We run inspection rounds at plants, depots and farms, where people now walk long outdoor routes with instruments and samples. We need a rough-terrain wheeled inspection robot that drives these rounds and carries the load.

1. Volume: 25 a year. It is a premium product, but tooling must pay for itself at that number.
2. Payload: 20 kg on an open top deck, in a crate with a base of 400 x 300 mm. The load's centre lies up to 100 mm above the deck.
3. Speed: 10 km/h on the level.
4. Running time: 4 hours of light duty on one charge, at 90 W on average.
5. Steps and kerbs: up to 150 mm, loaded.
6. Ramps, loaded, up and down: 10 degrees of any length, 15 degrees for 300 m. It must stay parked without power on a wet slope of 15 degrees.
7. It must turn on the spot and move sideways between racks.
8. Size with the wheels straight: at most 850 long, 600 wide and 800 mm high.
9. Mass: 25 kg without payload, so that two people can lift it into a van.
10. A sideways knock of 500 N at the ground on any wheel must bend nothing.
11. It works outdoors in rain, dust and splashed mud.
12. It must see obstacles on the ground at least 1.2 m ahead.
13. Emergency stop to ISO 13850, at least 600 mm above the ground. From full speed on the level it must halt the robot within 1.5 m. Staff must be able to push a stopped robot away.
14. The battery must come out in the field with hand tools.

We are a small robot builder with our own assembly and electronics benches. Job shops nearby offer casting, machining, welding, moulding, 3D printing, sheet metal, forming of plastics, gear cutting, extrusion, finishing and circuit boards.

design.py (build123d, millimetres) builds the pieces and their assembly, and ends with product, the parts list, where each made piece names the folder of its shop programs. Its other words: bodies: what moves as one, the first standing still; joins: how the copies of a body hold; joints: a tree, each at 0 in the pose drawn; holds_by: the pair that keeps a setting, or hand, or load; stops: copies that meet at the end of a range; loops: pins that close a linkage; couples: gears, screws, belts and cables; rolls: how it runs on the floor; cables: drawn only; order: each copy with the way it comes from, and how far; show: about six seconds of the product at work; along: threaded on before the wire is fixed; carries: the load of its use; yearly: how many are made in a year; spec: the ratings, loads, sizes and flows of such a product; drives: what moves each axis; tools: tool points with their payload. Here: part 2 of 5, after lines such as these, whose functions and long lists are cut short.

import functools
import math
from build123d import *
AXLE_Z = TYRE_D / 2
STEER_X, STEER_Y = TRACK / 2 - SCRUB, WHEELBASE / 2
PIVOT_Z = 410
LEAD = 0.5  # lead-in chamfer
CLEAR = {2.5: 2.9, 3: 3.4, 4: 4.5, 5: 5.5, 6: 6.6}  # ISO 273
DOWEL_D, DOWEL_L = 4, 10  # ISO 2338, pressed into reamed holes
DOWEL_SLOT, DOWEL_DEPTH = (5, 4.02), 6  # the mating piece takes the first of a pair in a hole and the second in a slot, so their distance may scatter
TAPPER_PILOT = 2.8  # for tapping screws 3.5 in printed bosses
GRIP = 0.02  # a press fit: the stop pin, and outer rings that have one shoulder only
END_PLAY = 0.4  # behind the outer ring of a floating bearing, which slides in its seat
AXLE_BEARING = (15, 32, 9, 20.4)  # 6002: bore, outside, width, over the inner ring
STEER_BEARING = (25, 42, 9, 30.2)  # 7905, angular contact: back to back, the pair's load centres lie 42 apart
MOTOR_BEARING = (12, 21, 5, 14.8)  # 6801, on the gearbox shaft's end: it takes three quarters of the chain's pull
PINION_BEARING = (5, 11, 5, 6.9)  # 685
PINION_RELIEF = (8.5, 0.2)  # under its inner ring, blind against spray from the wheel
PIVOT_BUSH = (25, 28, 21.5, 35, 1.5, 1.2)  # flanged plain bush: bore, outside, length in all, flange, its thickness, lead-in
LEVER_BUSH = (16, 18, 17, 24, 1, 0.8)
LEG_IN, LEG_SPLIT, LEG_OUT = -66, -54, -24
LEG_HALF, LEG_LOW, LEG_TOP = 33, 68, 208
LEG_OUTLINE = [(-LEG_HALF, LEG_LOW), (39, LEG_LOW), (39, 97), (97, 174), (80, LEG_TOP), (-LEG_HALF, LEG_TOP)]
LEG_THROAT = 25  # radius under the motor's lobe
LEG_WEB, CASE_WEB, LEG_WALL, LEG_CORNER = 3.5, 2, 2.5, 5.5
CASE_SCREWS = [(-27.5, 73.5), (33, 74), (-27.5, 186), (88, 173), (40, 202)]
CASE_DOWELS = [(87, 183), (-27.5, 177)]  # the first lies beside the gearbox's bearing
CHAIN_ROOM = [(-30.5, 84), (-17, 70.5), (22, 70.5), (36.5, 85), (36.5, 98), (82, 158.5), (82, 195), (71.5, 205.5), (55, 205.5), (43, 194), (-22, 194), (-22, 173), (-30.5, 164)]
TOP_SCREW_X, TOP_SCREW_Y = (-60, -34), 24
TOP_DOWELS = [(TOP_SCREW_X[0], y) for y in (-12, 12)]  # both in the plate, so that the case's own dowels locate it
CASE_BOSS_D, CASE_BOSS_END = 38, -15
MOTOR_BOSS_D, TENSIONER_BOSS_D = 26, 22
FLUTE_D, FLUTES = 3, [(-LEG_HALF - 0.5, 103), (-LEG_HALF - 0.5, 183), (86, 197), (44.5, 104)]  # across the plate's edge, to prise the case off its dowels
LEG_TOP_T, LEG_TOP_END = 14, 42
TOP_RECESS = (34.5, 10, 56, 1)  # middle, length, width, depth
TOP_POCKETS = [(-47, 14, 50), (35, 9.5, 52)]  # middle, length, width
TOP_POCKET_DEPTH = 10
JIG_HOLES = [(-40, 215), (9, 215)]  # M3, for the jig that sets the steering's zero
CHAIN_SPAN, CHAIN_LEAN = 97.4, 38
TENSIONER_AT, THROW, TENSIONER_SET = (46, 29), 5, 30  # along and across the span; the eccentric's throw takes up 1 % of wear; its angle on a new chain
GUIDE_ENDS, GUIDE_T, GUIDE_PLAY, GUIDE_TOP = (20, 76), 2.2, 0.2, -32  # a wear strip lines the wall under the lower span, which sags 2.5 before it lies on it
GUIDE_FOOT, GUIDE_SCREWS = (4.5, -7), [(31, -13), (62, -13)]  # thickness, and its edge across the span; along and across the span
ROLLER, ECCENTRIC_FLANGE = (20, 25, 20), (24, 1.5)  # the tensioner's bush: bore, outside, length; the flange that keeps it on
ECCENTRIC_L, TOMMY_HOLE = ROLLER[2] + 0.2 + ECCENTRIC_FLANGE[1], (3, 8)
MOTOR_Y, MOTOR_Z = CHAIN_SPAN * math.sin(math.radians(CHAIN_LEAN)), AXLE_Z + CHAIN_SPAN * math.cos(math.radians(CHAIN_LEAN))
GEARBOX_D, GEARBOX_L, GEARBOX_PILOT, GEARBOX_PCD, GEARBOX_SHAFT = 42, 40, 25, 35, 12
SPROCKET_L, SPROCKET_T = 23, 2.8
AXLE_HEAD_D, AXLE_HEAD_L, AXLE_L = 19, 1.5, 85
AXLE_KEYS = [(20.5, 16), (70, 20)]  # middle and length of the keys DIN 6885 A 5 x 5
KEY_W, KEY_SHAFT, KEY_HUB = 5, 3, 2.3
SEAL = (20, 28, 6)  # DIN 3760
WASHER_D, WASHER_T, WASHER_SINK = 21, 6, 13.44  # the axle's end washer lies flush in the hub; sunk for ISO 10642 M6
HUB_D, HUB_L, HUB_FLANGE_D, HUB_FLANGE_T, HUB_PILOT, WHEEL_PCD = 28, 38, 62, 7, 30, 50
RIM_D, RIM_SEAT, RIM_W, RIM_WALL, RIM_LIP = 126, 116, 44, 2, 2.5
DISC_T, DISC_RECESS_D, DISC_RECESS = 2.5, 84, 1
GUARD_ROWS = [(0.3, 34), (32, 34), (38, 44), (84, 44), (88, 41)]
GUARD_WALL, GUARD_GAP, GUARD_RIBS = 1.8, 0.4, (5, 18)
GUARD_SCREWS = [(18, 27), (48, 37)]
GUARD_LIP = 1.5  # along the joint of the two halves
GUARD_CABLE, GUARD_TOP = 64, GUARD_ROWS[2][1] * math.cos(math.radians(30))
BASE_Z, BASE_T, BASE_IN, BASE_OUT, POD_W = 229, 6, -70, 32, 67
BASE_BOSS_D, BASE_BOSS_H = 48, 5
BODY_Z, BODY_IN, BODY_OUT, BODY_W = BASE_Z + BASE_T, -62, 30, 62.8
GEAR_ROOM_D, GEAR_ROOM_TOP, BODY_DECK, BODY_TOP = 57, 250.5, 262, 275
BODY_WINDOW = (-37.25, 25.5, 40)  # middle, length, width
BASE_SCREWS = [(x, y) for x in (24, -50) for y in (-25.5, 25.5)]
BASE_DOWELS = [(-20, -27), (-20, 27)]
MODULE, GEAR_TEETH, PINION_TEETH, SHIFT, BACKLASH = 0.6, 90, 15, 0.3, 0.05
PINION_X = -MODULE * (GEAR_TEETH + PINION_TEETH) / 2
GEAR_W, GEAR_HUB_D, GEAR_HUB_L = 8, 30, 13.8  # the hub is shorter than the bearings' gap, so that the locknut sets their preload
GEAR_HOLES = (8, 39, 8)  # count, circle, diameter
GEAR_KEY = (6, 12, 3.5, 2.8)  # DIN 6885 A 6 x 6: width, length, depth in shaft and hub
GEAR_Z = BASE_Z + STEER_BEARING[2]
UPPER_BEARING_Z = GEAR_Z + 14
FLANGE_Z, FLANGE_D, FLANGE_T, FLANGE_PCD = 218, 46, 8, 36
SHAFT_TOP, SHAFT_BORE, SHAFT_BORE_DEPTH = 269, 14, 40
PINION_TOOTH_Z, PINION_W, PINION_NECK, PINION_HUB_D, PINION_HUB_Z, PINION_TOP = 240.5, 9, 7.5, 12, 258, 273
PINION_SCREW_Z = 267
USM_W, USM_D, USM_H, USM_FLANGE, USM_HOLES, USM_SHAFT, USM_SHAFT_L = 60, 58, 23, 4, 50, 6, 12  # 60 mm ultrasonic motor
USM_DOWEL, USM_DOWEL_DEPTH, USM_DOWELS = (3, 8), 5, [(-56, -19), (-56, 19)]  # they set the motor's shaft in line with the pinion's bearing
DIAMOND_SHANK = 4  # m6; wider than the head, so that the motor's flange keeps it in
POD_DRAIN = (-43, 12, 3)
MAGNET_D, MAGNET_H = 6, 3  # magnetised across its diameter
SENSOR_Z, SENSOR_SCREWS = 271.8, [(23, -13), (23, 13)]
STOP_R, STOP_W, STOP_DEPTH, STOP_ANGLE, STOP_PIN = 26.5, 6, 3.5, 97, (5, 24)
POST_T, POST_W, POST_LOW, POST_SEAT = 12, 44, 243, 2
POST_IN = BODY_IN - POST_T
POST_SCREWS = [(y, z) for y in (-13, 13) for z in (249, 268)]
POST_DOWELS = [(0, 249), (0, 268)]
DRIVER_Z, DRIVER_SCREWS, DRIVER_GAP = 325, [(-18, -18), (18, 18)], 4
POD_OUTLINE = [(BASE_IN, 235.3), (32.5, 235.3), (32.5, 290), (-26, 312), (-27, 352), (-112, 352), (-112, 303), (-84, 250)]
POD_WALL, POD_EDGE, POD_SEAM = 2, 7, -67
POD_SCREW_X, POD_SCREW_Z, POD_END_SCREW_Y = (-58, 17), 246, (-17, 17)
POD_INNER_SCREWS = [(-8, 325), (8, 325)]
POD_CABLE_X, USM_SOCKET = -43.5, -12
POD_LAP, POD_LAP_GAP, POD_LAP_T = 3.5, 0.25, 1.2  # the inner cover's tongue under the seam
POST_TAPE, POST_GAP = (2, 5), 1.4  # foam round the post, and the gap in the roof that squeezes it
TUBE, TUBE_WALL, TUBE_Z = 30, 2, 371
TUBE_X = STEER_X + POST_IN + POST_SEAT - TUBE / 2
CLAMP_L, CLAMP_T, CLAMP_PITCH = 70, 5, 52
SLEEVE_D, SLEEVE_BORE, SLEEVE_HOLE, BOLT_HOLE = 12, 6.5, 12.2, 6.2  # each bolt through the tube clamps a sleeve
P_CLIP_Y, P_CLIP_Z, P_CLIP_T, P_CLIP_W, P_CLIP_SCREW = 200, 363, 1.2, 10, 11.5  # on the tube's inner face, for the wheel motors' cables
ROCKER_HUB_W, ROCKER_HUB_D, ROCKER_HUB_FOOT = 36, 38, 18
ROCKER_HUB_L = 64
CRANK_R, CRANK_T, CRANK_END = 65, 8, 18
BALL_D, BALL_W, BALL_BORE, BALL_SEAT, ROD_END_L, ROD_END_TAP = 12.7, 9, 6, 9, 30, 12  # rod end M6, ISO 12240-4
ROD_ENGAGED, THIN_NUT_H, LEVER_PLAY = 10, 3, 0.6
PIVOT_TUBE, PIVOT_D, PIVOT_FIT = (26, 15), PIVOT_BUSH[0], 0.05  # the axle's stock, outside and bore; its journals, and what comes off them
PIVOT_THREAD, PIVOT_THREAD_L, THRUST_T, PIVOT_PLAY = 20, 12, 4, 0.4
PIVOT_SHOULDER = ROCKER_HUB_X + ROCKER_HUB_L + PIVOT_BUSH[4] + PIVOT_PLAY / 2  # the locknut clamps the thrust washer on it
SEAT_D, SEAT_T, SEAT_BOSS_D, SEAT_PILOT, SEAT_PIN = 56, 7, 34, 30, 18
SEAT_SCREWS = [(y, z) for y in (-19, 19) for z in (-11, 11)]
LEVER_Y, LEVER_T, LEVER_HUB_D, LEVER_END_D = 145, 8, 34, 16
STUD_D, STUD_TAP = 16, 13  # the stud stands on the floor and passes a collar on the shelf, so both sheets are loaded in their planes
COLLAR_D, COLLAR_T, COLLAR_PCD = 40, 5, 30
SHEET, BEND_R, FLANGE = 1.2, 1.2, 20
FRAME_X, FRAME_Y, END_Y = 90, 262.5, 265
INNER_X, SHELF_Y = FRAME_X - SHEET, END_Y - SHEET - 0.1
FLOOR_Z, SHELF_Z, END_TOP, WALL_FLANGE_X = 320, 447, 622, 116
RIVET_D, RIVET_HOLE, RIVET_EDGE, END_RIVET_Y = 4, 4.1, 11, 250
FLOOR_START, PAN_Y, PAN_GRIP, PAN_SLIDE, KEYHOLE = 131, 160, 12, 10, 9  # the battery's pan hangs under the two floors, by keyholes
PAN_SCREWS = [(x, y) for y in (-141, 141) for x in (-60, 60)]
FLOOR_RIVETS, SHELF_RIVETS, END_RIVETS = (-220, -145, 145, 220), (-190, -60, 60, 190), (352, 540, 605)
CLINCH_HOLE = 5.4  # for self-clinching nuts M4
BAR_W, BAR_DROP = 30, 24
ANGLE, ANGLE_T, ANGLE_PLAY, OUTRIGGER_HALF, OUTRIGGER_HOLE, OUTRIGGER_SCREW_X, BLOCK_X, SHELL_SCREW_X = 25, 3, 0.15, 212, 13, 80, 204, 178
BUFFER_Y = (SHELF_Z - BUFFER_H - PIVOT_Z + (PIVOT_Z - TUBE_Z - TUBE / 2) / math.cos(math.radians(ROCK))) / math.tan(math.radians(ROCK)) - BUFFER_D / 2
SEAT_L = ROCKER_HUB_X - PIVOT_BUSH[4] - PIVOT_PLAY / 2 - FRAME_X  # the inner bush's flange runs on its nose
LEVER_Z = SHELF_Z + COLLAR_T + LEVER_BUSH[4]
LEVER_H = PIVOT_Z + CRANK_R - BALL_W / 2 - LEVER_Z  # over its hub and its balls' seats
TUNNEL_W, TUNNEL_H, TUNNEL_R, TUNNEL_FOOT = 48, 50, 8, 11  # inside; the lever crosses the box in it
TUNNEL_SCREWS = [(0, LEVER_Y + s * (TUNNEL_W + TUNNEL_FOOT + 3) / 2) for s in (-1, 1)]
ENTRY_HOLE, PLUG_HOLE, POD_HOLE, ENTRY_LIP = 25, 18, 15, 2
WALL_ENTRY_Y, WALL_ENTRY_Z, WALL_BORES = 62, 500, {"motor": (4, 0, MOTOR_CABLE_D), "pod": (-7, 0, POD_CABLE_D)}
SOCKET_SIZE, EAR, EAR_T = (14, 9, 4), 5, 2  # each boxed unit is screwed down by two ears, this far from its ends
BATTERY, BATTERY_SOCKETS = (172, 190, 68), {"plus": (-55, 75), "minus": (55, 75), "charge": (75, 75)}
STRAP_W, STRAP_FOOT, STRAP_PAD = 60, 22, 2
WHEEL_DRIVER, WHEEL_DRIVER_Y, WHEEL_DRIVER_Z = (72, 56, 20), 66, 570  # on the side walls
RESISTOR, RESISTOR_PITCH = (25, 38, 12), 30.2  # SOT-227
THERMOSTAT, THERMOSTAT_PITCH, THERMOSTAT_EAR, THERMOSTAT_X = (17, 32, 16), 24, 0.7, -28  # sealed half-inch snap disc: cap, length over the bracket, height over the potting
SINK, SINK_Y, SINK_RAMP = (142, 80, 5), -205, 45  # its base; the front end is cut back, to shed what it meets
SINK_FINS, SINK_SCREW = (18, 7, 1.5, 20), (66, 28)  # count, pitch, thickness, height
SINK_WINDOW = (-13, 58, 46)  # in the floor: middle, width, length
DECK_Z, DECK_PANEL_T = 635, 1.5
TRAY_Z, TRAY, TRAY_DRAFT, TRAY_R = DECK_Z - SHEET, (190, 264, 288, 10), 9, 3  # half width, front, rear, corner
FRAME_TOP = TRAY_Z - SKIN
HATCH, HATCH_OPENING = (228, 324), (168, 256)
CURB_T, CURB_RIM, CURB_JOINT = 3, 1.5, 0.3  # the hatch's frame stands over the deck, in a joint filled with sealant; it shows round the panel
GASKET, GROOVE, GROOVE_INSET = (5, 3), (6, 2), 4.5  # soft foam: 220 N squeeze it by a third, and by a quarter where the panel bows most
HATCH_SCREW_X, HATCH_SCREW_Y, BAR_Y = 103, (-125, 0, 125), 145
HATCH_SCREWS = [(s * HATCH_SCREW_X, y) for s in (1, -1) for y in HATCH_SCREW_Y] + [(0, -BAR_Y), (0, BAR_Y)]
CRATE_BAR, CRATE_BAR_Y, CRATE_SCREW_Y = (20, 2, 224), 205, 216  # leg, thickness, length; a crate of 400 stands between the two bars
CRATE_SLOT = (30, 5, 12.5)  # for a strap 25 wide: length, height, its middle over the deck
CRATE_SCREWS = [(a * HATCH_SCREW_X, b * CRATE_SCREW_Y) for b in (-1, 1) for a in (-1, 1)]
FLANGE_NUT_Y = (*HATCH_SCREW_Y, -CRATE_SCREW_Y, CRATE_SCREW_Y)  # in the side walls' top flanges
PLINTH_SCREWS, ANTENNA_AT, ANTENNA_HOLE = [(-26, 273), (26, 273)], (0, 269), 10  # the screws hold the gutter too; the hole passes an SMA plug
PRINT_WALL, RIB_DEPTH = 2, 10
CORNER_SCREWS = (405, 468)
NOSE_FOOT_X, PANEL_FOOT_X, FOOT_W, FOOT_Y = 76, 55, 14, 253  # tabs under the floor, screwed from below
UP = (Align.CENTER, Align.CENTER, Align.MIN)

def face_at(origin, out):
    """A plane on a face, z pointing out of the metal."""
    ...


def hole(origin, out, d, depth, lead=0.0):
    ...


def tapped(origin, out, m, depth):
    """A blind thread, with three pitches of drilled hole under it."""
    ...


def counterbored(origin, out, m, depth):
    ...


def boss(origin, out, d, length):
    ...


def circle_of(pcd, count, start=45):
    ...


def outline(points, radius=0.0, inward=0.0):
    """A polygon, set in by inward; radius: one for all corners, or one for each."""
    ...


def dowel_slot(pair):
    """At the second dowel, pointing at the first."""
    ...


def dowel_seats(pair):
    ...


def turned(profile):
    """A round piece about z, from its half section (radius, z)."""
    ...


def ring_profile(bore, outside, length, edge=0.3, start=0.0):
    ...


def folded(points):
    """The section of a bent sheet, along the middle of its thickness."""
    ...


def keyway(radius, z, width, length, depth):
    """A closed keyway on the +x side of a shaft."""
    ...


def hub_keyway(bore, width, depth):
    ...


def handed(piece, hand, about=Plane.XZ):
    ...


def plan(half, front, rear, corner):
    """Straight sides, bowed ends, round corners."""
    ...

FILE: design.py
def hatch_outline(outward=0.0):
    with BuildSketch() as shape:
        RectangleRounded(*(size + 2 * outward for size in HATCH), 10 + outward)
    return shape.sketch


def hatch_band(width):
    """A band along the gasket's line."""
    with BuildSketch() as band:
        add(hatch_outline(width / 2 - GROOVE_INSET))
        add(hatch_outline(-width / 2 - GROOVE_INSET), mode=Mode.SUBTRACT)
    return band.sketch


def make_deck():
    with BuildPart() as deck:
        with BuildSketch():
            add(plan(*(size - TRAY_R for size in TRAY)))
            add(hatch_outline(CURB_RIM + CURB_JOINT), mode=Mode.SUBTRACT)
        extrude(amount=SHEET)
        for points, d in ((CRATE_SCREWS, 5), (PLINTH_SCREWS, 4), ([ANTENNA_AT], ANTENNA_HOLE + 3)):  # the lead touches only the shell's smaller hole
            for x, y in points:
                hole((x, y, SHEET), (0, 0, 1), d, SHEET)
    return deck.part


def make_deck_panel():
    with BuildPart() as panel:
        with BuildSketch():
            add(hatch_outline())
            with Locations(HATCH_SCREWS):
                Circle(CLEAR[4] / 2, mode=Mode.SUBTRACT)
        extrude(amount=DECK_PANEL_T)
    return panel.part


def make_hatch_frame():
    """Bonded on the shell, it is a curb against the rain; the panel bears on it, so that the load never lies on the gasket."""
    with BuildPart() as curb:
        with BuildSketch():
            add(hatch_outline(CURB_RIM))
            RectangleRounded(*HATCH_OPENING, 15, mode=Mode.SUBTRACT)
            with Locations(HATCH_SCREWS):
                Circle(CLEAR[4] / 2, mode=Mode.SUBTRACT)
        extrude(amount=CURB_T)
        with BuildSketch(Plane.XY.offset(CURB_T)):
            add(hatch_band(GROOVE[0]))
        extrude(amount=-GROOVE[1], mode=Mode.SUBTRACT)
    return curb.part


def make_hatch_gasket():
    with BuildPart() as gasket:
        extrude(hatch_band(GASKET[0]), amount=GASKET[1])
    return gasket.part


def make_crate_bar():
    """An angle at each end of the crate: it stops the crate, and the strap runs through its slot."""
    leg, thick, length = CRATE_BAR
    with BuildPart() as bar:
        with BuildSketch(Plane.YZ):
            add(outline([(0, 0), (leg, 0), (leg, thick), (thick, thick), (thick, leg), (0, leg)]))
        extrude(amount=length / 2, both=True)
        with BuildSketch(Plane.XZ):
            with Locations((0, CRATE_SLOT[2])):
                RectangleRounded(*CRATE_SLOT[:2], 2)
        extrude(amount=thick, both=True, mode=Mode.SUBTRACT)
        for s in (-1, 1):
            hole((s * HATCH_SCREW_X, CRATE_SCREW_Y - CRATE_BAR_Y, thick), (0, 0, 1), CLEAR[4], thick)
    return bar.part


def pod_form(depth):
    """Over the pod and up the post: a sloping shoulder outboard, a tower that leans inboard."""
    points = [(x, z - 4 * bool(depth) * (z < BODY_Z + 1)) for x, z in POD_OUTLINE]
    if depth:
        points[0] = (BASE_IN + 4 * (BASE_IN - POD_OUTLINE[-1][0]) / (POD_OUTLINE[-1][1] - POD_OUTLINE[0][1]), points[0][1])
    with BuildPart() as form:
        with BuildSketch(Plane.XZ):
            add(outline(points, [0, 0, 10 - depth, 10 + depth, 9 - depth, 9 - depth, 20 - depth, 20 - depth], depth))
        extrude(amount=POD_W / 2 - depth, both=True)
        fillet([e for e in form.edges() if abs(e.center().Y) > POD_W / 2 - depth - 0.1 and e.center().Z > BODY_Z + 1], POD_EDGE - depth)
    return form.part


@functools.cache
def pod_cover():
    with BuildPart() as cover:
        add(pod_form(0))
        add(pod_form(POD_WALL), mode=Mode.SUBTRACT)
        with Locations((BODY_IN - POST_T / 2, 0, POD_OUTLINE[4][1])):
            Box(POST_T + 2 * POST_GAP, POST_W + 2 * POST_GAP, 10, mode=Mode.SUBTRACT)
    return cover.part


def make_pod_cover():
    with BuildPart() as cover:
        add(pod_cover())
        split(bisect_by=Plane.YZ.offset(POD_SEAM + 0.2))
        with BuildSketch(Plane.XZ):
            with Locations((POD_SCREW_X[0], POD_SCREW_Z)):
                Circle(CLEAR[3] / 2)
            with Locations((POD_SCREW_X[1], POD_SCREW_Z - 8)):
                SlotCenterToCenter(16, CLEAR[3], rotation=90)
        extrude(amount=POD_W, both=True, mode=Mode.SUBTRACT)
        for y in POD_END_SCREW_Y:
            boss((BODY_OUT, y, POD_SCREW_Z), (1, 0, 0), 8, POD_WALL)
            hole((POD_OUTLINE[1][0], y, POD_SCREW_Z), (1, 0, 0), CLEAR[3], 4)
        hole((POD_CABLE_X, 0, POD_OUTLINE[4][1]), (0, 0, 1), POD_HOLE, 4)  # for the cable's grommet
        with Locations((BODY_IN, 0, BODY_Z)):  # it slides on over the pod's body
            Box(20, POD_W - 2 * POD_WALL, BODY_TOP - BODY_Z, align=UP, mode=Mode.SUBTRACT)
    return cover.part


def make_inner_pod_cover():
    far = POD_OUTLINE[5][0]
    with BuildPart() as tongue:
        add(pod_form(POD_WALL + POD_LAP_GAP))
        split(bisect_by=Plane.YZ.offset(POD_SEAM + POD_LAP), keep=Keep.BOTTOM)
        with BuildPart(mode=Mode.PRIVATE) as root:
            add(pod_form(POD_WALL / 2))
            split(bisect_by=Plane.YZ.offset(POD_SEAM - 0.2), keep=Keep.BOTTOM)
        add(root.part)
        add(pod_form(POD_WALL + POD_LAP_GAP + POD_LAP_T), mode=Mode.SUBTRACT)
        with Locations((POD_SEAM, 0, BODY_Z + 1)):
            Box(2 * POD_LAP, POD_W, 200, align=UP, mode=Mode.INTERSECT)
            Box(20, POST_W + 2 * POST_GAP, 200, align=UP, mode=Mode.SUBTRACT)
    with BuildPart() as cover:
        add(pod_cover())
        split(bisect_by=Plane.YZ.offset(POD_SEAM - 0.2), keep=Keep.BOTTOM)
        add(tongue.part)
        for y, z in POD_INNER_SCREWS:
            boss((POST_IN, y, z), (-1, 0, 0), 11, POST_IN - far - 1)
            hole((far, y, z), (-1, 0, 0), 7.4, POST_IN - far - 3)
            hole((POST_IN, y, z), (1, 0, 0), CLEAR[3], 4)
    return cover.part


@functools.cache
def guard_form(depth):
    shifts = (0, -0.6 * depth, -0.6 * depth, 0, depth)
    with BuildPart() as form:
        for (x, r), shift in zip(GUARD_ROWS, shifts):
            with BuildSketch(Plane.YZ.offset(shift - x)) as section:
                RegularPolygon(r - depth / math.cos(math.radians(30)), 6)
                fillet(section.vertices(), 5 - depth)
        loft(ruled=True)
    return form.part


def guard_half():
    """The upper half without its holes, about the motor's axis; two ribs grip the gearbox."""
    with BuildPart() as inside:
        with Locations([(-x, 0, 0) for x in GUARD_RIBS]):
            Box(2.5, 80, 80)
        for x, y in GUARD_SCREWS:
            for s in (-1, 1):
                boss((-x, s * y, 0), (0, 0, 1), 9.6, 40)
        add(guard_form(GUARD_WALL / 2), mode=Mode.INTERSECT)
        hole((0, 0, 0), (1, 0, 0), GEARBOX_D, GEARBOX_L)
    with BuildPart() as half:
        edge = [(-x, r + GUARD_LIP - 0.8) for x, r in GUARD_ROWS]
        with BuildSketch():
            add(outline(edge + [(x, -y) for x, y in edge[::-1]]))
        extrude(amount=GUARD_GAP / 2 + GUARD_WALL)
        add(guard_form(0))
        add(guard_form(GUARD_WALL), mode=Mode.SUBTRACT)
        add(inside.part)
        split(bisect_by=Plane.XY.offset(GUARD_GAP / 2))
    return half.part


def make_upper_guard():
    with BuildPart() as guard:
        add(guard_half())
        for x, y in GUARD_SCREWS:
            for s in (-1, 1):
                hole((-x, s * y, 50), (0, 0, 1), 6.4, 47)
                hole((-x, s * y, 50), (0, 0, 1), 3.2, 50)
        hole((-GUARD_CABLE, 0, 50), (0, 0, 1), PLUG_HOLE, 20)
    return guard.part


def make_lower_guard():
    with BuildPart() as guard:
        add(guard_half())
        for x, y in GUARD_SCREWS:
            for s in (-1, 1):
                hole((-x, s * y, GUARD_GAP / 2), (0, 0, -1), 2.3, 7.2)
        hole((-GUARD_CABLE, 0, 50), (0, 0, 1), 3, 20)  # drain
    return guard.part


# ======== Wheel leg ========
def leg_outline():
    return outline(LEG_OUTLINE, [3, 6, LEG_THROAT, 14, 10, 3])


def on_span(along, across):
    """y and z of a place that is given from the axle, along the chain's span and across it."""
    lean = math.radians(CHAIN_LEAN)
    return along * math.sin(lean) - across * math.cos(lean), AXLE_Z + along * math.cos(lean) + across * math.sin(lean)


PLATE_BOSSES = [((0, AXLE_Z), CASE_BOSS_D), (on_span(*TENSIONER_AT), TENSIONER_BOSS_D)]
CASE_BOSSES = [((0, AXLE_Z), CASE_BOSS_D), ((MOTOR_Y, MOTOR_Z), MOTOR_BOSS_D)]


def leg_room(bosses=(), inward=0.0):
    """The chain's room, round the screws; bosses stand in it as islands."""
    with BuildSketch() as room:
        add(outline(CHAIN_ROOM, [LEG_CORNER - inward] * 4 + [LEG_THROAT + LEG_WALL + inward] + [LEG_CORNER - inward] * 8, inward))
        for at, d in bosses:
            with Locations(at):
                Circle(d / 2, mode=Mode.SUBTRACT)
    return room.sketch


def top_fixing(x):
    for s in (-1, 1):
        tapped((x, s * TOP_SCREW_Y, LEG_TOP), (0, 0, 1), 5, 9)


def guide_screws():
    return [on_span(*at) for at in GUIDE_SCREWS]


def gearbox_screws():
    return [(MOTOR_Y + y, MOTOR_Z + z) for y, z in circle_of(GEARBOX_PCD, 4)]


@functools.cache
def leg_plate():
    """The inboard part: it carries the gearmotor and the axle's inner bearing, so the chain goes on in the open."""
    _, seat, width, _ = AXLE_BEARING
    with BuildPart() as plate:
        with BuildSketch(Plane.YZ.offset(LEG_IN)):
            add(leg_outline())
        extrude(amount=LEG_SPLIT - LEG_IN)
        with BuildSketch(Plane.YZ.offset(LEG_SPLIT)):
            add(leg_room(PLATE_BOSSES))
        extrude(amount=LEG_IN + LEG_WEB - LEG_SPLIT, mode=Mode.SUBTRACT)
        hole((LEG_SPLIT, 0, AXLE_Z), (1, 0, 0), seat - GRIP, width, LEAD)
        hole((LEG_SPLIT, 0, AXLE_Z), (1, 0, 0), seat - 6, width + AXLE_HEAD_L + 0.4)
        hole((LEG_IN, MOTOR_Y, MOTOR_Z), (-1, 0, 0), GEARBOX_PILOT, LEG_WEB, LEAD)
        for y, z in gearbox_screws():
            hole((LEG_IN, y, z), (-1, 0, 0), CLEAR[4], LEG_WEB)
        for points, d in ((CASE_SCREWS, 4), ([on_span(*TENSIONER_AT)], 5), (guide_screws(), 3), (FLUTES, FLUTE_D)):
            for y, z in points:
                hole((LEG_SPLIT, y, z), (1, 0, 0), d, LEG_SPLIT - LEG_IN)
        for y, z in CASE_DOWELS:
            hole((LEG_SPLIT, y, z), (1, 0, 0), DOWEL_D, DOWEL_DEPTH)
        top_fixing(TOP_SCREW_X[0])
        for x, y in TOP_DOWELS:
            hole((x, y, LEG_TOP), (0, 0, 1), DOWEL_D, DOWEL_DEPTH)
    return plate.part


@functools.cache
def leg_case():
    """The outboard part: it closes the chain in and holds the seal, and the floating bearings of axle and gearbox shaft."""
    _, seat, width, _ = AXLE_BEARING
    mouth = LEG_SPLIT + SPROCKET_L
    with BuildPart() as case:
        with BuildSketch(Plane.YZ.offset(LEG_SPLIT)):
            add(leg_outline())
        extrude(amount=LEG_OUT - LEG_SPLIT)
        with BuildSketch(Plane.YZ.offset(LEG_SPLIT)):
            add(leg_room())
        extrude(amount=LEG_OUT - CASE_WEB - LEG_SPLIT, mode=Mode.SUBTRACT)
        boss((mouth, 0, AXLE_Z), (1, 0, 0), CASE_BOSS_D, CASE_BOSS_END - mouth)
        hole((mouth, 0, AXLE_Z), (-1, 0, 0), seat, width + END_PLAY, LEAD)
        boss((mouth, MOTOR_Y, MOTOR_Z), (1, 0, 0), MOTOR_BOSS_D, LEG_OUT - mouth)
        hole((mouth, MOTOR_Y, MOTOR_Z), (-1, 0, 0), MOTOR_BEARING[1], MOTOR_BEARING[2] + END_PLAY, LEAD)
        hole((CASE_BOSS_END, 0, AXLE_Z), (1, 0, 0), SEAL[1], 10, LEAD)
        for y, z in CASE_SCREWS:
            counterbored((LEG_OUT, y, z), (1, 0, 0), 4, LEG_OUT - LEG_SPLIT)
        with BuildSketch(Plane.YZ.offset(LEG_SPLIT)):
            add(dowel_seats(CASE_DOWELS))
        extrude(amount=DOWEL_DEPTH, mode=Mode.SUBTRACT)
        top_fixing(TOP_SCREW_X[1])
    return case.part


def make_leg_plate_a():
    return leg_plate()


def make_leg_plate_b():
    return handed(leg_plate(), -1)


def make_leg_case_a():
    return leg_case()


def make_leg_case_b():
    return handed(leg_case(), -1)


@functools.cache
def chain_guide():
    """Its foot is screwed to the plate, under the chain; the case's wall backs the strip."""
    floor, (start, end), (foot, edge) = LEG_IN + LEG_WEB, GUIDE_ENDS, GUIDE_FOOT
    with BuildSketch() as ground:
        add(outline([on_span(start, edge), on_span(start, -40), on_span(end, -40), on_span(end, edge)], 3))
        add(leg_room(inward=GUIDE_PLAY), mode=Mode.INTERSECT)
    with BuildPart() as guide:
        with BuildSketch(Plane.YZ.offset(floor)):
            add(ground.sketch)
        extrude(amount=GUIDE_TOP - floor)
        with BuildSketch(Plane.YZ.offset(floor + foot)):
            add(leg_room(inward=GUIDE_PLAY + GUIDE_T))
        extrude(amount=GUIDE_TOP - floor, mode=Mode.SUBTRACT)
        chamfer(guide.faces().sort_by(Axis.X)[-1].edges(), LEAD)
        for y, z in guide_screws():
            hole((floor, y, z), (-1, 0, 0), CLEAR[3], foot)
    return guide.part


def make_chain_guide_a():
    return chain_guide()


def make_chain_guide_b():
    return handed(chain_guide(), -1)


def eccentric_profile():
    r, (flange, thick) = ROLLER[0] / 2 - 0.03, ECCENTRIC_FLANGE
    under = ECCENTRIC_L - thick
    return [(0, 0), (r - LEAD, 0), (r, LEAD), (r, under), (flange / 2, under), (flange / 2, ECCENTRIC_L - 0.3), (flange / 2 - 0.3, ECCENTRIC_L), (0, ECCENTRIC_L)]


def make_chain_eccentric():
    """A pin in the small hole turns it about its screw, which then clamps it."""
    with BuildPart() as eccentric:
        add(turned(eccentric_profile()))
        hole((-THROW, 0, ECCENTRIC_L), (0, 0, 1), CLEAR[5], ECCENTRIC_L)
        hole((THROW, 0, ECCENTRIC_L), (0, 0, 1), *TOMMY_HOLE)
    return eccentric.part


def make_leg_top():
    top = LEG_TOP + LEG_TOP_T
    with BuildPart() as plate:
        with BuildSketch(Plane.XY.offset(LEG_TOP)):
            with Locations(((LEG_IN + LEG_TOP_END) / 2, 0)):
                RectangleRounded(LEG_TOP_END - LEG_IN, 2 * LEG_HALF, 3)
        extrude(amount=LEG_TOP_T)
        with BuildSketch(Plane.XY.offset(top)):
            with Locations((TOP_RECESS[0], 0)):
                RectangleRounded(*TOP_RECESS[1:3], 4.5)
        extrude(amount=-TOP_RECESS[3], mode=Mode.SUBTRACT)
        with BuildSketch(Plane.XY.offset(LEG_TOP)):
            for x, length, width in TOP_POCKETS:
                with Locations((x, 0)):
                    RectangleRounded(length, width, 4.5)
        extrude(amount=TOP_POCKET_DEPTH, mode=Mode.SUBTRACT)
        hole((0, 0, top), (0, 0, 1), FLANGE_D, top - FLANGE_Z, LEAD)
        hole((0, 0, top), (0, 0, 1), 22, LEG_TOP_T)
        hole((STOP_R, 0, top), (0, 0, 1), STOP_PIN[0] - GRIP, LEG_TOP_T)
        for x, y in circle_of(FLANGE_PCD, 4):
            counterbored((x, y, LEG_TOP), (0, 0, -1), 5, LEG_TOP_T)
        with BuildSketch(Plane.XY.offset(LEG_TOP)):
            add(dowel_seats(TOP_DOWELS))
        extrude(amount=DOWEL_DEPTH, mode=Mode.SUBTRACT)
        for x in TOP_SCREW_X:
            for s in (-1, 1):
                counterbored((x, s * TOP_SCREW_Y, top), (0, 0, 1), 5, LEG_TOP_T)
        for x, z in JIG_HOLES:
            for s in (-1, 1):
                tapped((x, s * LEG_HALF, z), (0, s, 0), 3, 3.5)
    return plate.part


def axle_profile():
    r = AXLE_BEARING[0] / 2
    return [(0, -AXLE_HEAD_L), (AXLE_HEAD_D / 2 - 0.3, -AXLE_HEAD_L), (AXLE_HEAD_D / 2, 0.3 - AXLE_HEAD_L), (AXLE_HEAD_D / 2, 0), (r, 0), (r, AXLE_L - 0.8), (r - 0.8, AXLE_L), (0, AXLE_L)]


def make_axle():
    with BuildPart() as axle:
        add(turned(axle_profile()))
        add([keyway(AXLE_BEARING[0] / 2, z, KEY_W, length, KEY_SHAFT) for z, length in AXLE_KEYS], mode=Mode.SUBTRACT)
        tapped((0, 0, AXLE_L), (0, 0, 1), 6, 15)
    return axle.part


def end_washer_profile():
    bore, r, sink = CLEAR[6] / 2, WASHER_D / 2, WASHER_SINK / 2
    return [(bore, 0), (r, 0), (r, WASHER_T - LEAD), (r - LEAD, WASHER_T), (sink, WASHER_T), (bore, WASHER_T - sink + bore)]


def make_end_washer():
    return turned(end_washer_profile())


def hub_profile():
    r, face = AXLE_BEARING[0] / 2, HUB_L - DISC_T
    flange = [(HUB_FLANGE_D / 2 - LEAD, face - HUB_FLANGE_T), (HUB_FLANGE_D / 2, face - HUB_FLANGE_T + LEAD), (HUB_FLANGE_D / 2, face - LEAD), (HUB_FLANGE_D / 2 - LEAD, face)]
    pilot = HUB_PILOT / 2 - 0.02
    return [(r + LEAD, 0), (HUB_D / 2 - 1, 0), (HUB_D / 2, 1), (HUB_D / 2, face - HUB_FLANGE_T), *flange, (pilot, face), (pilot, HUB_L - LEAD), (pilot - LEAD, HUB_L), (11, HUB_L), (11, HUB_L - WASHER_T), (r, HUB_L - WASHER_T), (r, LEAD)]


def make_hub():
    with BuildPart() as hub:
        add(turned(hub_profile()))
        hub_keyway(AXLE_BEARING[0], KEY_W, KEY_HUB)
        for x, y in circle_of(WHEEL_PCD, 4):
            hole((x, y, HUB_L), (0, 0, 1), 5, HUB_L)
    return hub.part


def rim_profile():
    lip, seat, half = RIM_D / 2, RIM_SEAT / 2, RIM_W / 2
    face, bore = half - DISC_RECESS, HUB_PILOT / 2
    outside = [(lip - LEAD, -half), (lip, LEAD - half), (lip, RIM_LIP - half), (seat, RIM_LIP - half), (seat, half - RIM_LIP), (lip, half - RIM_LIP), (lip, half - LEAD), (lip - LEAD, half)]
    disc = [(DISC_RECESS_D / 2 + 2, half), (DISC_RECESS_D / 2, face), (bore, face), (bore, face - DISC_T + LEAD), (bore + LEAD, face - DISC_T)]
    return outside + disc + [(seat - RIM_WALL - 1, face - DISC_T), (seat - RIM_WALL, face - DISC_T - 1), (seat - RIM_WALL, LEAD - half), (seat - RIM_WALL + LEAD, -half)]


def make_rim():
    with BuildPart() as rim:
        add(turned(rim_profile()))
        for x, y in circle_of(WHEEL_PCD, 4):
            hole((x, y, RIM_W / 2), (0, 0, 1), CLEAR[5], 5)
    return rim.part


def teeth(count, shift):
    """Involute teeth of 20 degrees, the first on +x."""
    pitch, pressure = MODULE * count / 2, math.radians(20)
    base, tip, root = pitch * math.cos(pressure), pitch + MODULE * (1 + shift), pitch - MODULE * (1.25 - shift)
    involute = lambda a: math.tan(a) - a
    half = lambda r: (MODULE * (math.pi / 2 + 2 * shift * math.tan(pressure)) - BACKLASH) / (2 * pitch) + involute(pressure) - involute(math.acos(min(base / r, 1)))
    spot = lambda r, a: (r * math.cos(a), r * math.sin(a), 0)
    step, edges = 2 * math.pi / count, []
    for k in range(count):
        up, down = ([spot(r, k * step + s * half(r)) for r in (root, (root + tip) / 2, tip)] for s in (-1, 1))
        edges += [Edge.make_three_point_arc(*up), Edge.make_line(up[2], down[2]), Edge.make_three_point_arc(*down[::-1]), Edge.make_line(down[0], spot(root, (k + 1) * step - half(root)))]
    return Face(Wire(edges))


def tip_radius(count, shift):
    return MODULE * (count / 2 + 1 + shift)


def gear_profile():
    r, tip, low = STEER_BEARING[0] / 2, tip_radius(GEAR_TEETH, -SHIFT), (GEAR_HUB_L - GEAR_W) / 2
    hub, high = GEAR_HUB_D / 2, low + GEAR_W
    return [(r + LEAD, 0), (hub, 0), (hub, low), (tip, low), (tip, high), (hub, high), (hub, GEAR_HUB_L), (r + LEAD, GEAR_HUB_L), (r, GEAR_HUB_L - LEAD), (r, LEAD)]


def gear_holes():
    count, circle, _ = GEAR_HOLES
    return circle_of(circle, count, 180 / count)


def make_steering_gear():
    with BuildPart() as gear:
        add(turned(gear_profile()))
        hub_keyway(STEER_BEARING[0], GEAR_KEY[0], GEAR_KEY[3])
        extrude(teeth(GEAR_TEETH, -SHIFT), amount=GEAR_HUB_L, mode=Mode.INTERSECT)
        for x, y in gear_holes():
            hole((x, y, 0), (0, 0, -1), GEAR_HOLES[2], GEAR_HUB_L)
    return gear.part


def pinion_profile():
    """From the tip of its journal up."""
    z0, r, tip = BODY_Z - PINION_BEARING[2], PINION_BEARING[0] / 2, tip_radius(PINION_TEETH, SHIFT)
    neck, hub, bore, low, high = PINION_NECK / 2, PINION_HUB_D / 2, USM_SHAFT / 2, PINION_TOOTH_Z, PINION_TOOTH_Z + PINION_W
    outside = [(0, z0), (r - 0.3, z0), (r, z0 + 0.3), (r, BODY_Z), (3.4, BODY_Z), (3.4, low), (tip, low), (tip, high), (neck, high), (neck, PINION_HUB_Z), (hub, PINION_HUB_Z), (hub, PINION_TOP - 0.3), (hub - 0.3, PINION_TOP)]
    return [(a, z - z0) for a, z in outside + [(bore + 0.3, PINION_TOP), (bore, PINION_TOP - 0.3), (bore, PINION_TOP - 11), (0, PINION_TOP - 11)]]


def make_pinion():
    z0 = BODY_Z - PINION_BEARING[2]
    with BuildPart() as gaps:
        with BuildSketch(Plane.XY.offset(PINION_TOOTH_Z - z0)):
            Circle(PINION_HUB_D)
            add(teeth(PINION_TEETH, SHIFT), mode=Mode.SUBTRACT)
        extrude(amount=PINION_W)
    with BuildPart() as pinion:
        add(turned(pinion_profile()))
        add(gaps.part, mode=Mode.SUBTRACT)
        hole((PINION_HUB_D / 2, 0, PINION_SCREW_Z - z0), (1, 0, 0), 3, PINION_HUB_D / 2 - 1)
    return pinion.part


def steering_shaft_profile():
    """From the flange's underside up; the top is threaded M25 x 1.5 for a locknut KM5."""
    r, flange, top, relief = STEER_BEARING[0] / 2, FLANGE_D / 2 - 0.02, SHAFT_TOP - FLANGE_Z, UPPER_BEARING_Z + STEER_BEARING[2] - 2 - FLANGE_Z
    seat = [(flange - LEAD, 0), (flange, LEAD), (flange, FLANGE_T - LEAD), (flange - LEAD, FLANGE_T), (14.5, FLANGE_T), (14.5, BASE_Z - FLANGE_Z), (r, BASE_Z - FLANGE_Z)]
    thread = [(r, relief), (r - 1.2, relief), (r - 1.2, relief + 3), (r, relief + 3), (r, top - 1), (r - 1, top)]
    return seat + thread + [(MAGNET_D / 2 + 0.05, top), (MAGNET_D / 2 + 0.05, top - MAGNET_H), (0, top - MAGNET_H), (0, SHAFT_BORE_DEPTH), (SHAFT_BORE / 2, SHAFT_BORE_DEPTH), (SHAFT_BORE / 2, 0)]


def make_steering_shaft():
    width, length, depth, _ = GEAR_KEY
    with BuildPart() as shaft:
        add(turned(steering_shaft_profile()))
        add(keyway(STEER_BEARING[0] / 2, GEAR_Z + GEAR_HUB_L / 2 - FLANGE_Z, width, length, depth), mode=Mode.SUBTRACT)
        for x, y in circle_of(FLANGE_PCD, 4):
            hole((x, y, 0), (0, 0, -1), 5, FLANGE_T)
    return shaft.part


def stop_track():
    with BuildSketch() as track:
        SlotArc(CenterArc((0, 0), STOP_R, -STOP_ANGLE, 2 * STOP_ANGLE), STOP_W)
    return track.sketch


def make_pod_base():
    _, seat, width, _ = STEER_BEARING
    with BuildPart() as base:
        with BuildSketch(Plane.XY.offset(BASE_Z)):
            with Locations(((BASE_IN + BASE_OUT) / 2, 0)):
                RectangleRounded(BASE_OUT - BASE_IN, POD_W, 5)
        extrude(amount=BASE_T)
        boss((0, 0, BODY_Z), (0, 0, 1), BASE_BOSS_D, BASE_BOSS_H)
        hole((0, 0, BASE_Z), (0, 0, -1), seat - GRIP, width, LEAD)
        hole((0, 0, BASE_Z), (0, 0, -1), seat - 4, 20)
        hole((PINION_X, 0, BODY_Z), (0, 0, 1), PINION_BEARING[1] - GRIP / 2, PINION_BEARING[2], 0.3)
        hole((PINION_X, 0, BODY_Z), (0, 0, 1), PINION_RELIEF[0], PINION_BEARING[2] + PINION_RELIEF[1])
        with BuildSketch(Plane.XY.offset(BASE_Z)):
            add(stop_track())
        extrude(amount=STOP_DEPTH, mode=Mode.SUBTRACT)
        for x, y in BASE_SCREWS:
            with Locations(face_at((x, y, BASE_Z), (0, 0, -1))):
                CounterSinkHole(CLEAR[4] / 2, 4.5, BASE_T, 90)
        for x, y in BASE_DOWELS:
            hole((x, y, BODY_Z), (0, 0, 1), DOWEL_D, BASE_T)
        hole((*POD_DRAIN[:2], BODY_Z), (0, 0, 1), POD_DRAIN[2], BASE_T)
    return base.part


def usm_screws():
    return [(PINION_X + a * USM_HOLES / 2, b * USM_HOLES / 2) for a in (-1, 1) for b in (-1, 1)]


def pod_outline():
    return outline([(BODY_IN, -BODY_W / 2), (BODY_OUT, -BODY_W / 2), (BODY_OUT, BODY_W / 2), (BODY_IN, BODY_W / 2)], [1, 6, 6, 1])


def motor_stands():
    """The motor stands on a wall and two pillars."""
    wall = BODY_WINDOW[0] - BODY_WINDOW[1] / 2
    with BuildSketch() as stands:
        add(outline([(BODY_IN, -BODY_W / 2), (wall, -BODY_W / 2), (wall, BODY_W / 2), (BODY_IN, BODY_W / 2)], 1))
        with Locations([(x, math.copysign(abs(y) + 1, y)) for x, y in usm_screws()[2:]]):
            Circle(4.2)
    return stands.sketch

def make_pod_body():
    _, seat, _, _ = STEER_BEARING
    middle, length, width = BODY_WINDOW
    with BuildPart() as body:
        with BuildSketch(Plane.XY.offset(BODY_Z)):
            add(pod_outline())
        extrude(amount=BODY_DECK - BODY_Z)
        with BuildSketch(Plane.XY.offset(BODY_DECK)):
            add(motor_stands())
        extrude(amount=BODY_TOP - BODY_DECK)
        for x, y in SENSOR_SCREWS:
            boss((x, y, BODY_DECK), (0, 0, 1), 7, SENSOR_Z - BODY_DECK)
            tapped((x, y, SENSOR_Z), (0, 0, 1), 3, 6)
        hole((0, 0, BODY_Z), (0, 0, -1), GEAR_ROOM_D, GEAR_ROOM_TOP - BODY_Z)
        hole((0, 0, BODY_DECK), (0, 0, 1), seat, BODY_DECK - UPPER_BEARING_Z, LEAD)
        hole((0, 0, BODY_DECK), (0, 0, 1), seat - 5, 20)
        with BuildSketch(Plane.XY.offset(BODY_Z)):
            with Locations((middle + 0.25, 0)):
                RectangleRounded(length - 0.5, width, 5.5)
        extrude(amount=BODY_DECK - BODY_Z, mode=Mode.SUBTRACT)
        for x, y in usm_screws():
            tapped((x, y, BODY_TOP), (0, 0, 1), 3, 7)
        for (x, y), d in zip(USM_DOWELS, (USM_DOWEL[0], DIAMOND_SHANK)):
            hole((x, y, BODY_TOP), (0, 0, 1), d, USM_DOWEL_DEPTH)
        for x, y in BASE_SCREWS:
            tapped((x, y, BODY_Z), (0, 0, -1), 4, 7.5)
        with BuildSketch(Plane.XY.offset(BODY_Z)):
            add(dowel_seats(BASE_DOWELS))
        extrude(amount=DOWEL_DEPTH, mode=Mode.SUBTRACT)
        for y, z in POST_SCREWS:
            hole((BODY_IN, y, z), (-1, 0, 0), 5, 13)
        for y, z in POST_DOWELS:
            hole((BODY_IN, y, z), (-1, 0, 0), DOWEL_D, DOWEL_DEPTH)
        for x in POD_SCREW_X:
            for s in (-1, 1):
                tapped((x, s * BODY_W / 2, POD_SCREW_Z), (0, s, 0), 3, 5)
        for y in POD_END_SCREW_Y:
            tapped((BODY_OUT, y, POD_SCREW_Z), (1, 0, 0), 3, 4.3)
    return body.part


def post_outline():
    low, top, half, head = TUBE_Z - TUBE / 2, TUBE_Z + TUBE / 2, POST_W / 2, CLAMP_L / 2
    side = [(half, POST_LOW), (half, low + 1), (head, low + 3), (head, top)]
    return outline(side + [(-y, h) for y, h in side[::-1]], [3, 6.5, 3, 3, 3, 3, 6.5, 3])


def make_post():
    with BuildPart() as post:
        with BuildSketch(Plane.YZ.offset(POST_IN)):
            add(post_outline())
        extrude(amount=POST_T)
        with Locations((POST_IN, 0, TUBE_Z + 1)):  # the tube lies on this ledge
            Box(2 * POST_SEAT, 2 * CLAMP_L, TUBE + 2, mode=Mode.SUBTRACT)
        for y, h in POST_SCREWS:
            counterbored((POST_IN, y, h), (-1, 0, 0), 5, POST_T)
        with BuildSketch(Plane.YZ.offset(BODY_IN)):
            add(dowel_slot(POST_DOWELS))
        extrude(amount=-DOWEL_DEPTH, mode=Mode.SUBTRACT)
        for points, d in ((POST_DOWELS[:1], DOWEL_D), (POD_INNER_SCREWS, 3), ([(y, DRIVER_Z + h) for y, h in DRIVER_SCREWS], 3), ([(s * CLAMP_PITCH / 2, TUBE_Z) for s in (-1, 1)], 6)):
            for y, h in points:
                hole((BODY_IN, y, h), (1, 0, 0), d, POST_T)
    return post.part


# ======== Rockers and their balance ========
def clamp_holes():
    """Along the tube: bolts across it at each post, and bolts up through it at the hub."""
    posts = [end * STEER_Y + s * CLAMP_PITCH / 2 for end in (-1, 1) for s in (-1, 1)]
    return posts, [s * CLAMP_PITCH / 2 for s in (-1, 1)]


P_CLIP_SCREWS = [(s * (P_CLIP_Y + P_CLIP_SCREW), P_CLIP_Z - TUBE_Z) for s in (-1, 1)]


def make_rocker_tube():
    posts, hub = clamp_holes()
    with BuildPart() as tube:
        with BuildSketch(Plane.XZ):
            Rectangle(TUBE, TUBE)
            Rectangle(TUBE - 2 * TUBE_WALL, TUBE - 2 * TUBE_WALL, mode=Mode.SUBTRACT)
        extrude(amount=STEER_Y + CLAMP_L / 2, both=True)
        for y in posts:
            hole((TUBE / 2, y, 0), (1, 0, 0), BOLT_HOLE, TUBE_WALL)
            hole((-TUBE / 2, y, 0), (-1, 0, 0), SLEEVE_HOLE, TUBE_WALL)
        for y in hub:
            hole((0, y, TUBE / 2), (0, 0, 1), BOLT_HOLE, TUBE_WALL)
            hole((0, y, -TUBE / 2), (0, 0, -1), SLEEVE_HOLE, TUBE_WALL)
        for y, z in P_CLIP_SCREWS:
            hole((-TUBE / 2, y, z), (-1, 0, 0), TAPPER_PILOT, TUBE_WALL)
    return tube.part


def crush_sleeve_profile():
    r, bore, length = SLEEVE_D / 2, SLEEVE_BORE / 2, TUBE - TUBE_WALL
    return [(bore, 0), (r, 0), (r, length - LEAD), (r - LEAD, length), (bore, length)]


def make_crush_sleeve():
    return turned(crush_sleeve_profile())


def make_clamp_plate():
    with BuildPart() as plate:
        with BuildSketch():
            RectangleRounded(CLAMP_L, TUBE, 4)
            with GridLocations(CLAMP_PITCH, 0, 2, 1):
                Circle(CLEAR[6] / 2, mode=Mode.SUBTRACT)
        extrude(amount=CLAMP_T)
    return plate.part


def rocker_hub_outline():
    seat, half = TUBE_Z + TUBE / 2 - PIVOT_Z, CLAMP_L / 2
    with BuildSketch() as shape:
        Circle(ROCKER_HUB_D / 2)
        add(outline([(-half, seat), (half, seat), (half, seat + ROCKER_HUB_FOOT), (-half, seat + ROCKER_HUB_FOOT)], 2))
        add(outline([(-half, seat - 5), (half, seat - 5), (half, seat), (-half, seat)]), mode=Mode.SUBTRACT)
        fillet([v for v in shape.vertices() if abs(v.Y - seat - ROCKER_HUB_FOOT) < 0.01 and abs(v.X) < ROCKER_HUB_D / 2], 8.5)
    return shape.sketch


def crank_outline():
    lean = math.asin((ROCKER_HUB_D - CRANK_END) / 2 / CRANK_R)
    flank = [(r * math.cos(lean), y + r * math.sin(lean)) for r, y in ((ROCKER_HUB_D / 2, 0), (CRANK_END / 2, CRANK_R))]
    with BuildSketch() as crank:
        with Locations((0, CRANK_R)):
            Circle(CRANK_END / 2)
        add(outline(flank + [(-x, y) for x, y in flank[::-1]]))
    return crank.sketch


def make_rocker_hub():
    """About the pivot; z runs outboard from the inner face, y up to the crank's ball."""
    with BuildPart() as hub:
        extrude(rocker_hub_outline(), amount=ROCKER_HUB_W)
        boss((0, 0, 0), (0, 0, 1), ROCKER_HUB_D, ROCKER_HUB_L)
        extrude(crank_outline(), amount=CRANK_T)
        boss((0, CRANK_R, 0), (0, 0, 1), BALL_SEAT, (ROCKER_HUB_W - BALL_W) / 2)
        hole((0, CRANK_R, 0), (0, 0, -1), BALL_BORE, ROCKER_HUB_W / 2)
        hole((0, 0, 0), (0, 0, -1), PIVOT_BUSH[1], ROCKER_HUB_L / 2, LEAD)
        hole((0, 0, ROCKER_HUB_L), (0, 0, 1), PIVOT_BUSH[1], ROCKER_HUB_L / 2, LEAD)
        for x in clamp_holes()[1]:
            tapped((x, TUBE_Z + TUBE / 2 - PIVOT_Z, ROCKER_HUB_W / 2), (0, -1, 0), 6, 11.5)
    return hub.part


def pivot_axle_profile():
    """One half; each end is threaded M20 x 1 for a locknut KM4."""
    (outside, bore), journal, r = PIVOT_TUBE, (PIVOT_D - PIVOT_FIT) / 2, PIVOT_THREAD / 2
    start, relief, end = INNER_X - 0.5, PIVOT_SHOULDER + THRUST_T - 2, PIVOT_SHOULDER + PIVOT_THREAD_L
    seat = [(outside / 2, start), (journal, start), (journal, PIVOT_SHOULDER - LEAD), (journal - LEAD, PIVOT_SHOULDER), (r, PIVOT_SHOULDER)]
    return seat + [(r, relief), (r - 0.8, relief), (r - 0.8, relief + 3), (r, relief + 3), (r, end - 0.8), (r - 0.8, end), (bore / 2 + LEAD, end), (bore / 2, end - LEAD)]


def make_pivot_axle():
    half = pivot_axle_profile()
    with BuildPart() as axle:
        add(turned([(r, -z) for r, z in half[::-1]] + half))
        for s in (-1, 1):
            hole((0, PIVOT_D, s * (FRAME_X + SEAT_PIN)), (0, 1, 0), 5, 2 * PIVOT_D)
    return axle.part


def thrust_washer_profile():
    return ring_profile(PIVOT_THREAD + 0.1, PIVOT_BUSH[3], THRUST_T)


def make_thrust_washer():
    return turned(thrust_washer_profile())


def axle_seat_profile():
    r, pilot, flange, nose = PIVOT_D / 2, SEAT_PILOT / 2 - 0.1, SEAT_D / 2, SEAT_BOSS_D / 2
    return [(r + LEAD, -SHEET), (pilot - 0.3, -SHEET), (pilot, 0.3 - SHEET), (pilot, 0), (flange - LEAD, 0), (flange, LEAD), (flange, SEAT_T - LEAD), (flange - LEAD, SEAT_T), (nose, SEAT_T), (nose, SEAT_L - LEAD), (nose - LEAD, SEAT_L), (r + LEAD, SEAT_L), (r, SEAT_L - LEAD), (r, LEAD - SHEET)]


def make_axle_seat():
    with BuildPart() as seat:
        add(turned(axle_seat_profile()))
        for a, b in SEAT_SCREWS:
            hole((b, a, 0), (0, 0, -1), 5, SEAT_T)
        hole((0, SEAT_D, SEAT_PIN), (0, 1, 0), 5, 2 * SEAT_D)
    return seat.part


def lever_outline():
    lean = math.asin((LEVER_HUB_D - LEVER_END_D) / 2 / TUBE_X)
    flank = [(x + r * math.sin(lean), r * math.cos(lean)) for x, r in ((0, LEVER_HUB_D / 2), (TUBE_X, LEVER_END_D / 2))]
    with BuildSketch() as shape:
        Circle(LEVER_HUB_D / 2)
        for s in (-1, 1):
            add(outline([(s * x, y) for x, y in flank] + [(s * x, -y) for x, y in flank[::-1]]))
            with Locations((s * TUBE_X, 0)):
                Circle(LEVER_END_D / 2)
    return shape.sketch


def make_lever():
    with BuildPart() as lever:
        extrude(lever_outline(), amount=LEVER_T)
        boss((0, 0, 0), (0, 0, 1), LEVER_HUB_D - 6, LEVER_H)
        hole((0, 0, LEVER_H), (0, 0, 1), LEVER_BUSH[1], LEVER_H, LEAD)
        for s in (-1, 1):
            boss((s * TUBE_X, 0, 0), (0, 0, 1), LEVER_END_D - 2, LEVER_H - 3)
            boss((s * TUBE_X, 0, 0), (0, 0, 1), BALL_SEAT, LEVER_H)
            hole((s * TUBE_X, 0, 0), (0, 0, -1), BALL_BORE, LEVER_H)
    return lever.part


def lever_stud_profile():
    """From the floor up; the bar stays as drawn below the journal."""
    r, journal, low = STUD_D / 2, STUD_D / 2 - 0.02, FLOOR_Z + SHEET
    start, top = SHELF_Z + COLLAR_T - 1 - low, LEVER_Z + LEVER_H + LEVER_PLAY - low
    return [(0, 0), (r - LEAD, 0), (r, LEAD), (r, start), (journal, start), (journal, top - LEAD), (journal - LEAD, top), (0, top)]


def make_lever_stud():
    profile = lever_stud_profile()
    with BuildPart() as stud:
        add(turned(profile))
        tapped((0, 0, profile[-1][1]), (0, 0, 1), 6, STUD_TAP)
        tapped((0, 0, 0), (0, 0, -1), 6, STUD_TAP)
    return stud.part


def stud_collar_profile():
    return ring_profile(STUD_D + 0.05, COLLAR_D, COLLAR_T, LEAD)


def make_stud_collar():
    with BuildPart() as collar:
        add(turned(stud_collar_profile()))
        for x, y in circle_of(COLLAR_PCD, 4):
            hole((x, y, 0), (0, 0, -1), 4, COLLAR_T)
    return collar.part


# ======== Frame ========
BAR_RIVET_Z = FRAME_TOP - BAR_DROP + 9


def ears(size, at=(0, 0), aside=0):
    return [(at[0] + s * (size[0] / 2 + EAR), at[1] + aside) for s in (-1, 1)]


WHEEL_DRIVER_SCREWS = [p for s in (-1, 1) for p in ears(WHEEL_DRIVER, (s * WHEEL_DRIVER_Y, WHEEL_DRIVER_Z))]


def wall_holes():
    """y, z and diameter of each round hole in a side wall."""
    rivets = [(y, FLOOR_Z + RIVET_EDGE) for y in FLOOR_RIVETS] + [(y, SHELF_Z - RIVET_EDGE) for y in SHELF_RIVETS]
    rivets += [(s * END_RIVET_Y, z) for s in (-1, 1) for z in END_RIVETS] + [(s * BAR_Y, BAR_RIVET_Z) for s in (-1, 1)]
    nuts = [(s * END_RIVET_Y, z) for s in (-1, 1) for z in CORNER_SCREWS] + WHEEL_DRIVER_SCREWS
    seat = [(y, PIVOT_Z + z, CLEAR[5]) for y, z in SEAT_SCREWS] + [(0, PIVOT_Z, SEAT_PILOT)]
    entries = [(s * WALL_ENTRY_Y, WALL_ENTRY_Z, ENTRY_HOLE) for s in (-1, 1)]
    return [(*p, RIVET_HOLE) for p in rivets] + [(*p, CLINCH_HOLE) for p in nuts] + seat + entries


def angle_section(inward=0.0):
    return outline([(0, 0), (ANGLE, 0), (ANGLE, ANGLE_T), (ANGLE_T, ANGLE_T), (ANGLE_T, ANGLE), (0, ANGLE)], inward=inward)


def tunnel_section(wall=0.0):
    half, top = TUNNEL_W / 2 + wall, TUNNEL_H + wall
    return outline([(-half, 0), (half, 0), (half, top), (-half, top)], [0, 0, TUNNEL_R + wall, TUNNEL_R + wall])


def wall_windows(side):
    """The lever's opening, and the slots in which the outriggers bear; side: +1 for the left wall, -1 for the right one, which is turned round."""
    with BuildSketch() as windows:
        with Locations((BUFFER_Y - OUTRIGGER_HOLE, SHELF_Z)):
            add(angle_section(-ANGLE_PLAY))
        mirror(about=Plane.YZ)
        with Locations((side * LEVER_Y, SHELF_Z)):
            add(tunnel_section())
    return windows.sketch


def wall(side):
    middle, top = FRAME_X - SHEET / 2, FRAME_TOP - SHEET / 2
    with BuildPart() as piece:
        with BuildSketch(Plane.XZ):
            add(folded([(middle, FLOOR_Z), (middle, top), (WALL_FLANGE_X, top)]))
        extrude(amount=FRAME_Y, both=True)
        with BuildSketch(Plane.YZ.offset(INNER_X)):
            add(wall_windows(side))
            for y, z, d in wall_holes():
                with Locations((y, z)):
                    Circle(d / 2)
        extrude(amount=SHEET, mode=Mode.SUBTRACT)
        for y in FLANGE_NUT_Y:
            hole((HATCH_SCREW_X, y, FRAME_TOP), (0, 0, 1), CLINCH_HOLE, SHEET)
    return piece.part


def make_side_wall():
    return wall(1)


def make_right_side_wall():
    return wall(-1)


def make_lever_tunnel():
    """It is bedded in sealant on the shelf and against both walls."""
    with BuildPart() as tunnel:
        with BuildSketch(Plane.YZ):
            add(tunnel_section(PRINT_WALL))
            Rectangle(TUNNEL_W + 2 * TUNNEL_FOOT + 2, PRINT_WALL, align=(Align.CENTER, Align.MIN))
            add(tunnel_section(), mode=Mode.SUBTRACT)
        extrude(amount=INNER_X - 0.2, both=True)
        for x, y in TUNNEL_SCREWS:
            hole((x, y - LEVER_Y, 0), (0, 0, -1), CLEAR[4], PRINT_WALL)
    return tunnel.part


def tray(ends, holes, flange_holes, way, flange=FLANGE):
    """A channel between the side walls; way: +1 turns its flanges up from z = 0, -1 down."""
    x, z = INNER_X - SHEET / 2, way * SHEET / 2
    with BuildPart() as piece:
        with BuildSketch(Plane.XZ.offset(-ends[1])):
            add(folded([(-x, way * flange), (-x, z), (x, z), (x, way * flange)]))
        extrude(amount=ends[1] - ends[0])
        for a, b, d in holes:
            hole((a, b, 0), (0, 0, -way), d, SHEET)
        for y, d in flange_holes:
            hole((FRAME_X, y, way * RIVET_EDGE), (1, 0, 0), d, 2 * FRAME_X)
    return piece.part


STRAP_SCREWS = [(x, s * (BATTERY[1] / 2 + SHEET + 1 + STRAP_FOOT / 2 + 2)) for s in (-1, 1) for x in (-18, 18)]
FOOT_SCREWS = [(s * x, FOOT_Y) for s in (-1, 1) for x in (NOSE_FOOT_X, PANEL_FOOT_X)]
SINK_SCREWS = [(a * SINK_SCREW[0], b * SINK_SCREW[1]) for a in (-1, 1) for b in (-1, 1)]
RESISTOR_SCREWS = [(0, s * RESISTOR_PITCH / 2) for s in (-1, 1)]
THERMOSTAT_SCREWS = [(THERMOSTAT_X, s * THERMOSTAT_PITCH / 2) for s in (-1, 1)]


def floor_nuts(sy):
    return [(x, y) for x, y in PAN_SCREWS if sy * y > 0] + [(x, sy * y) for x, y in FOOT_SCREWS] + [(x, SINK_Y + y) for x, y in SINK_SCREWS if sy < 0]


def floor_layout(sy):
    """sy: +1 for the rear floor, -1 for the front one, where the stud's hole is a drain."""
    holes = [(*p, CLINCH_HOLE) for p in floor_nuts(sy)] + [(0, sy * LEVER_Y, CLEAR[6])]
    return sorted((sy * FLOOR_START, sy * FRAME_Y)), holes, [(y, RIVET_HOLE) for y in FLOOR_RIVETS if sy * y > 0], 1


def make_floor():
    return tray(*floor_layout(1))


def sink_window():
    with BuildSketch() as window:
        with Locations((SINK_WINDOW[0], SINK_Y)):
            RectangleRounded(*SINK_WINDOW[1:], 4)
    return window.sketch


def make_front_floor():
    with BuildPart() as piece:
        add(tray(*floor_layout(-1)))
        extrude(sink_window(), amount=SHEET, mode=Mode.SUBTRACT)
    return piece.part


def sink_section():
    """x and z of a stock comb profile, its flat face on z = 0; the screws of resistor and thermostat end between its fins."""
    (wide, _, base), (count, pitch, thick, high) = SINK, SINK_FINS
    middles = [(k - (count - 1) / 2) * pitch for k in range(count)]
    fins = [(x + side * thick / 2, -base - drop) for x in middles for side, drop in ((-1, 0), (-1, high), (1, high), (1, 0))]
    return [(-wide / 2, 0), (-wide / 2, -base), *fins, (wide / 2, -base), (wide / 2, 0)]


def make_heat_sink():
    _, length, base = SINK
    with BuildPart() as sink:
        with BuildSketch(Plane.XZ):
            add(outline(sink_section()))
        extrude(amount=length / 2, both=True)
        split(bisect_by=face_at((0, -length / 2, 0), (0, 1, math.tan(math.radians(SINK_RAMP)))))
        for points, d in ((SINK_SCREWS, CLEAR[4]), (RESISTOR_SCREWS, 4), (THERMOSTAT_SCREWS, 3)):
            for x, y in points:
                hole((x, y, 0), (0, 0, 1), d, base)
    return sink.part


def battery_pan_layout():
    return (-PAN_Y, PAN_Y), [(*p, CLINCH_HOLE) for p in STRAP_SCREWS], [], -1, PAN_GRIP
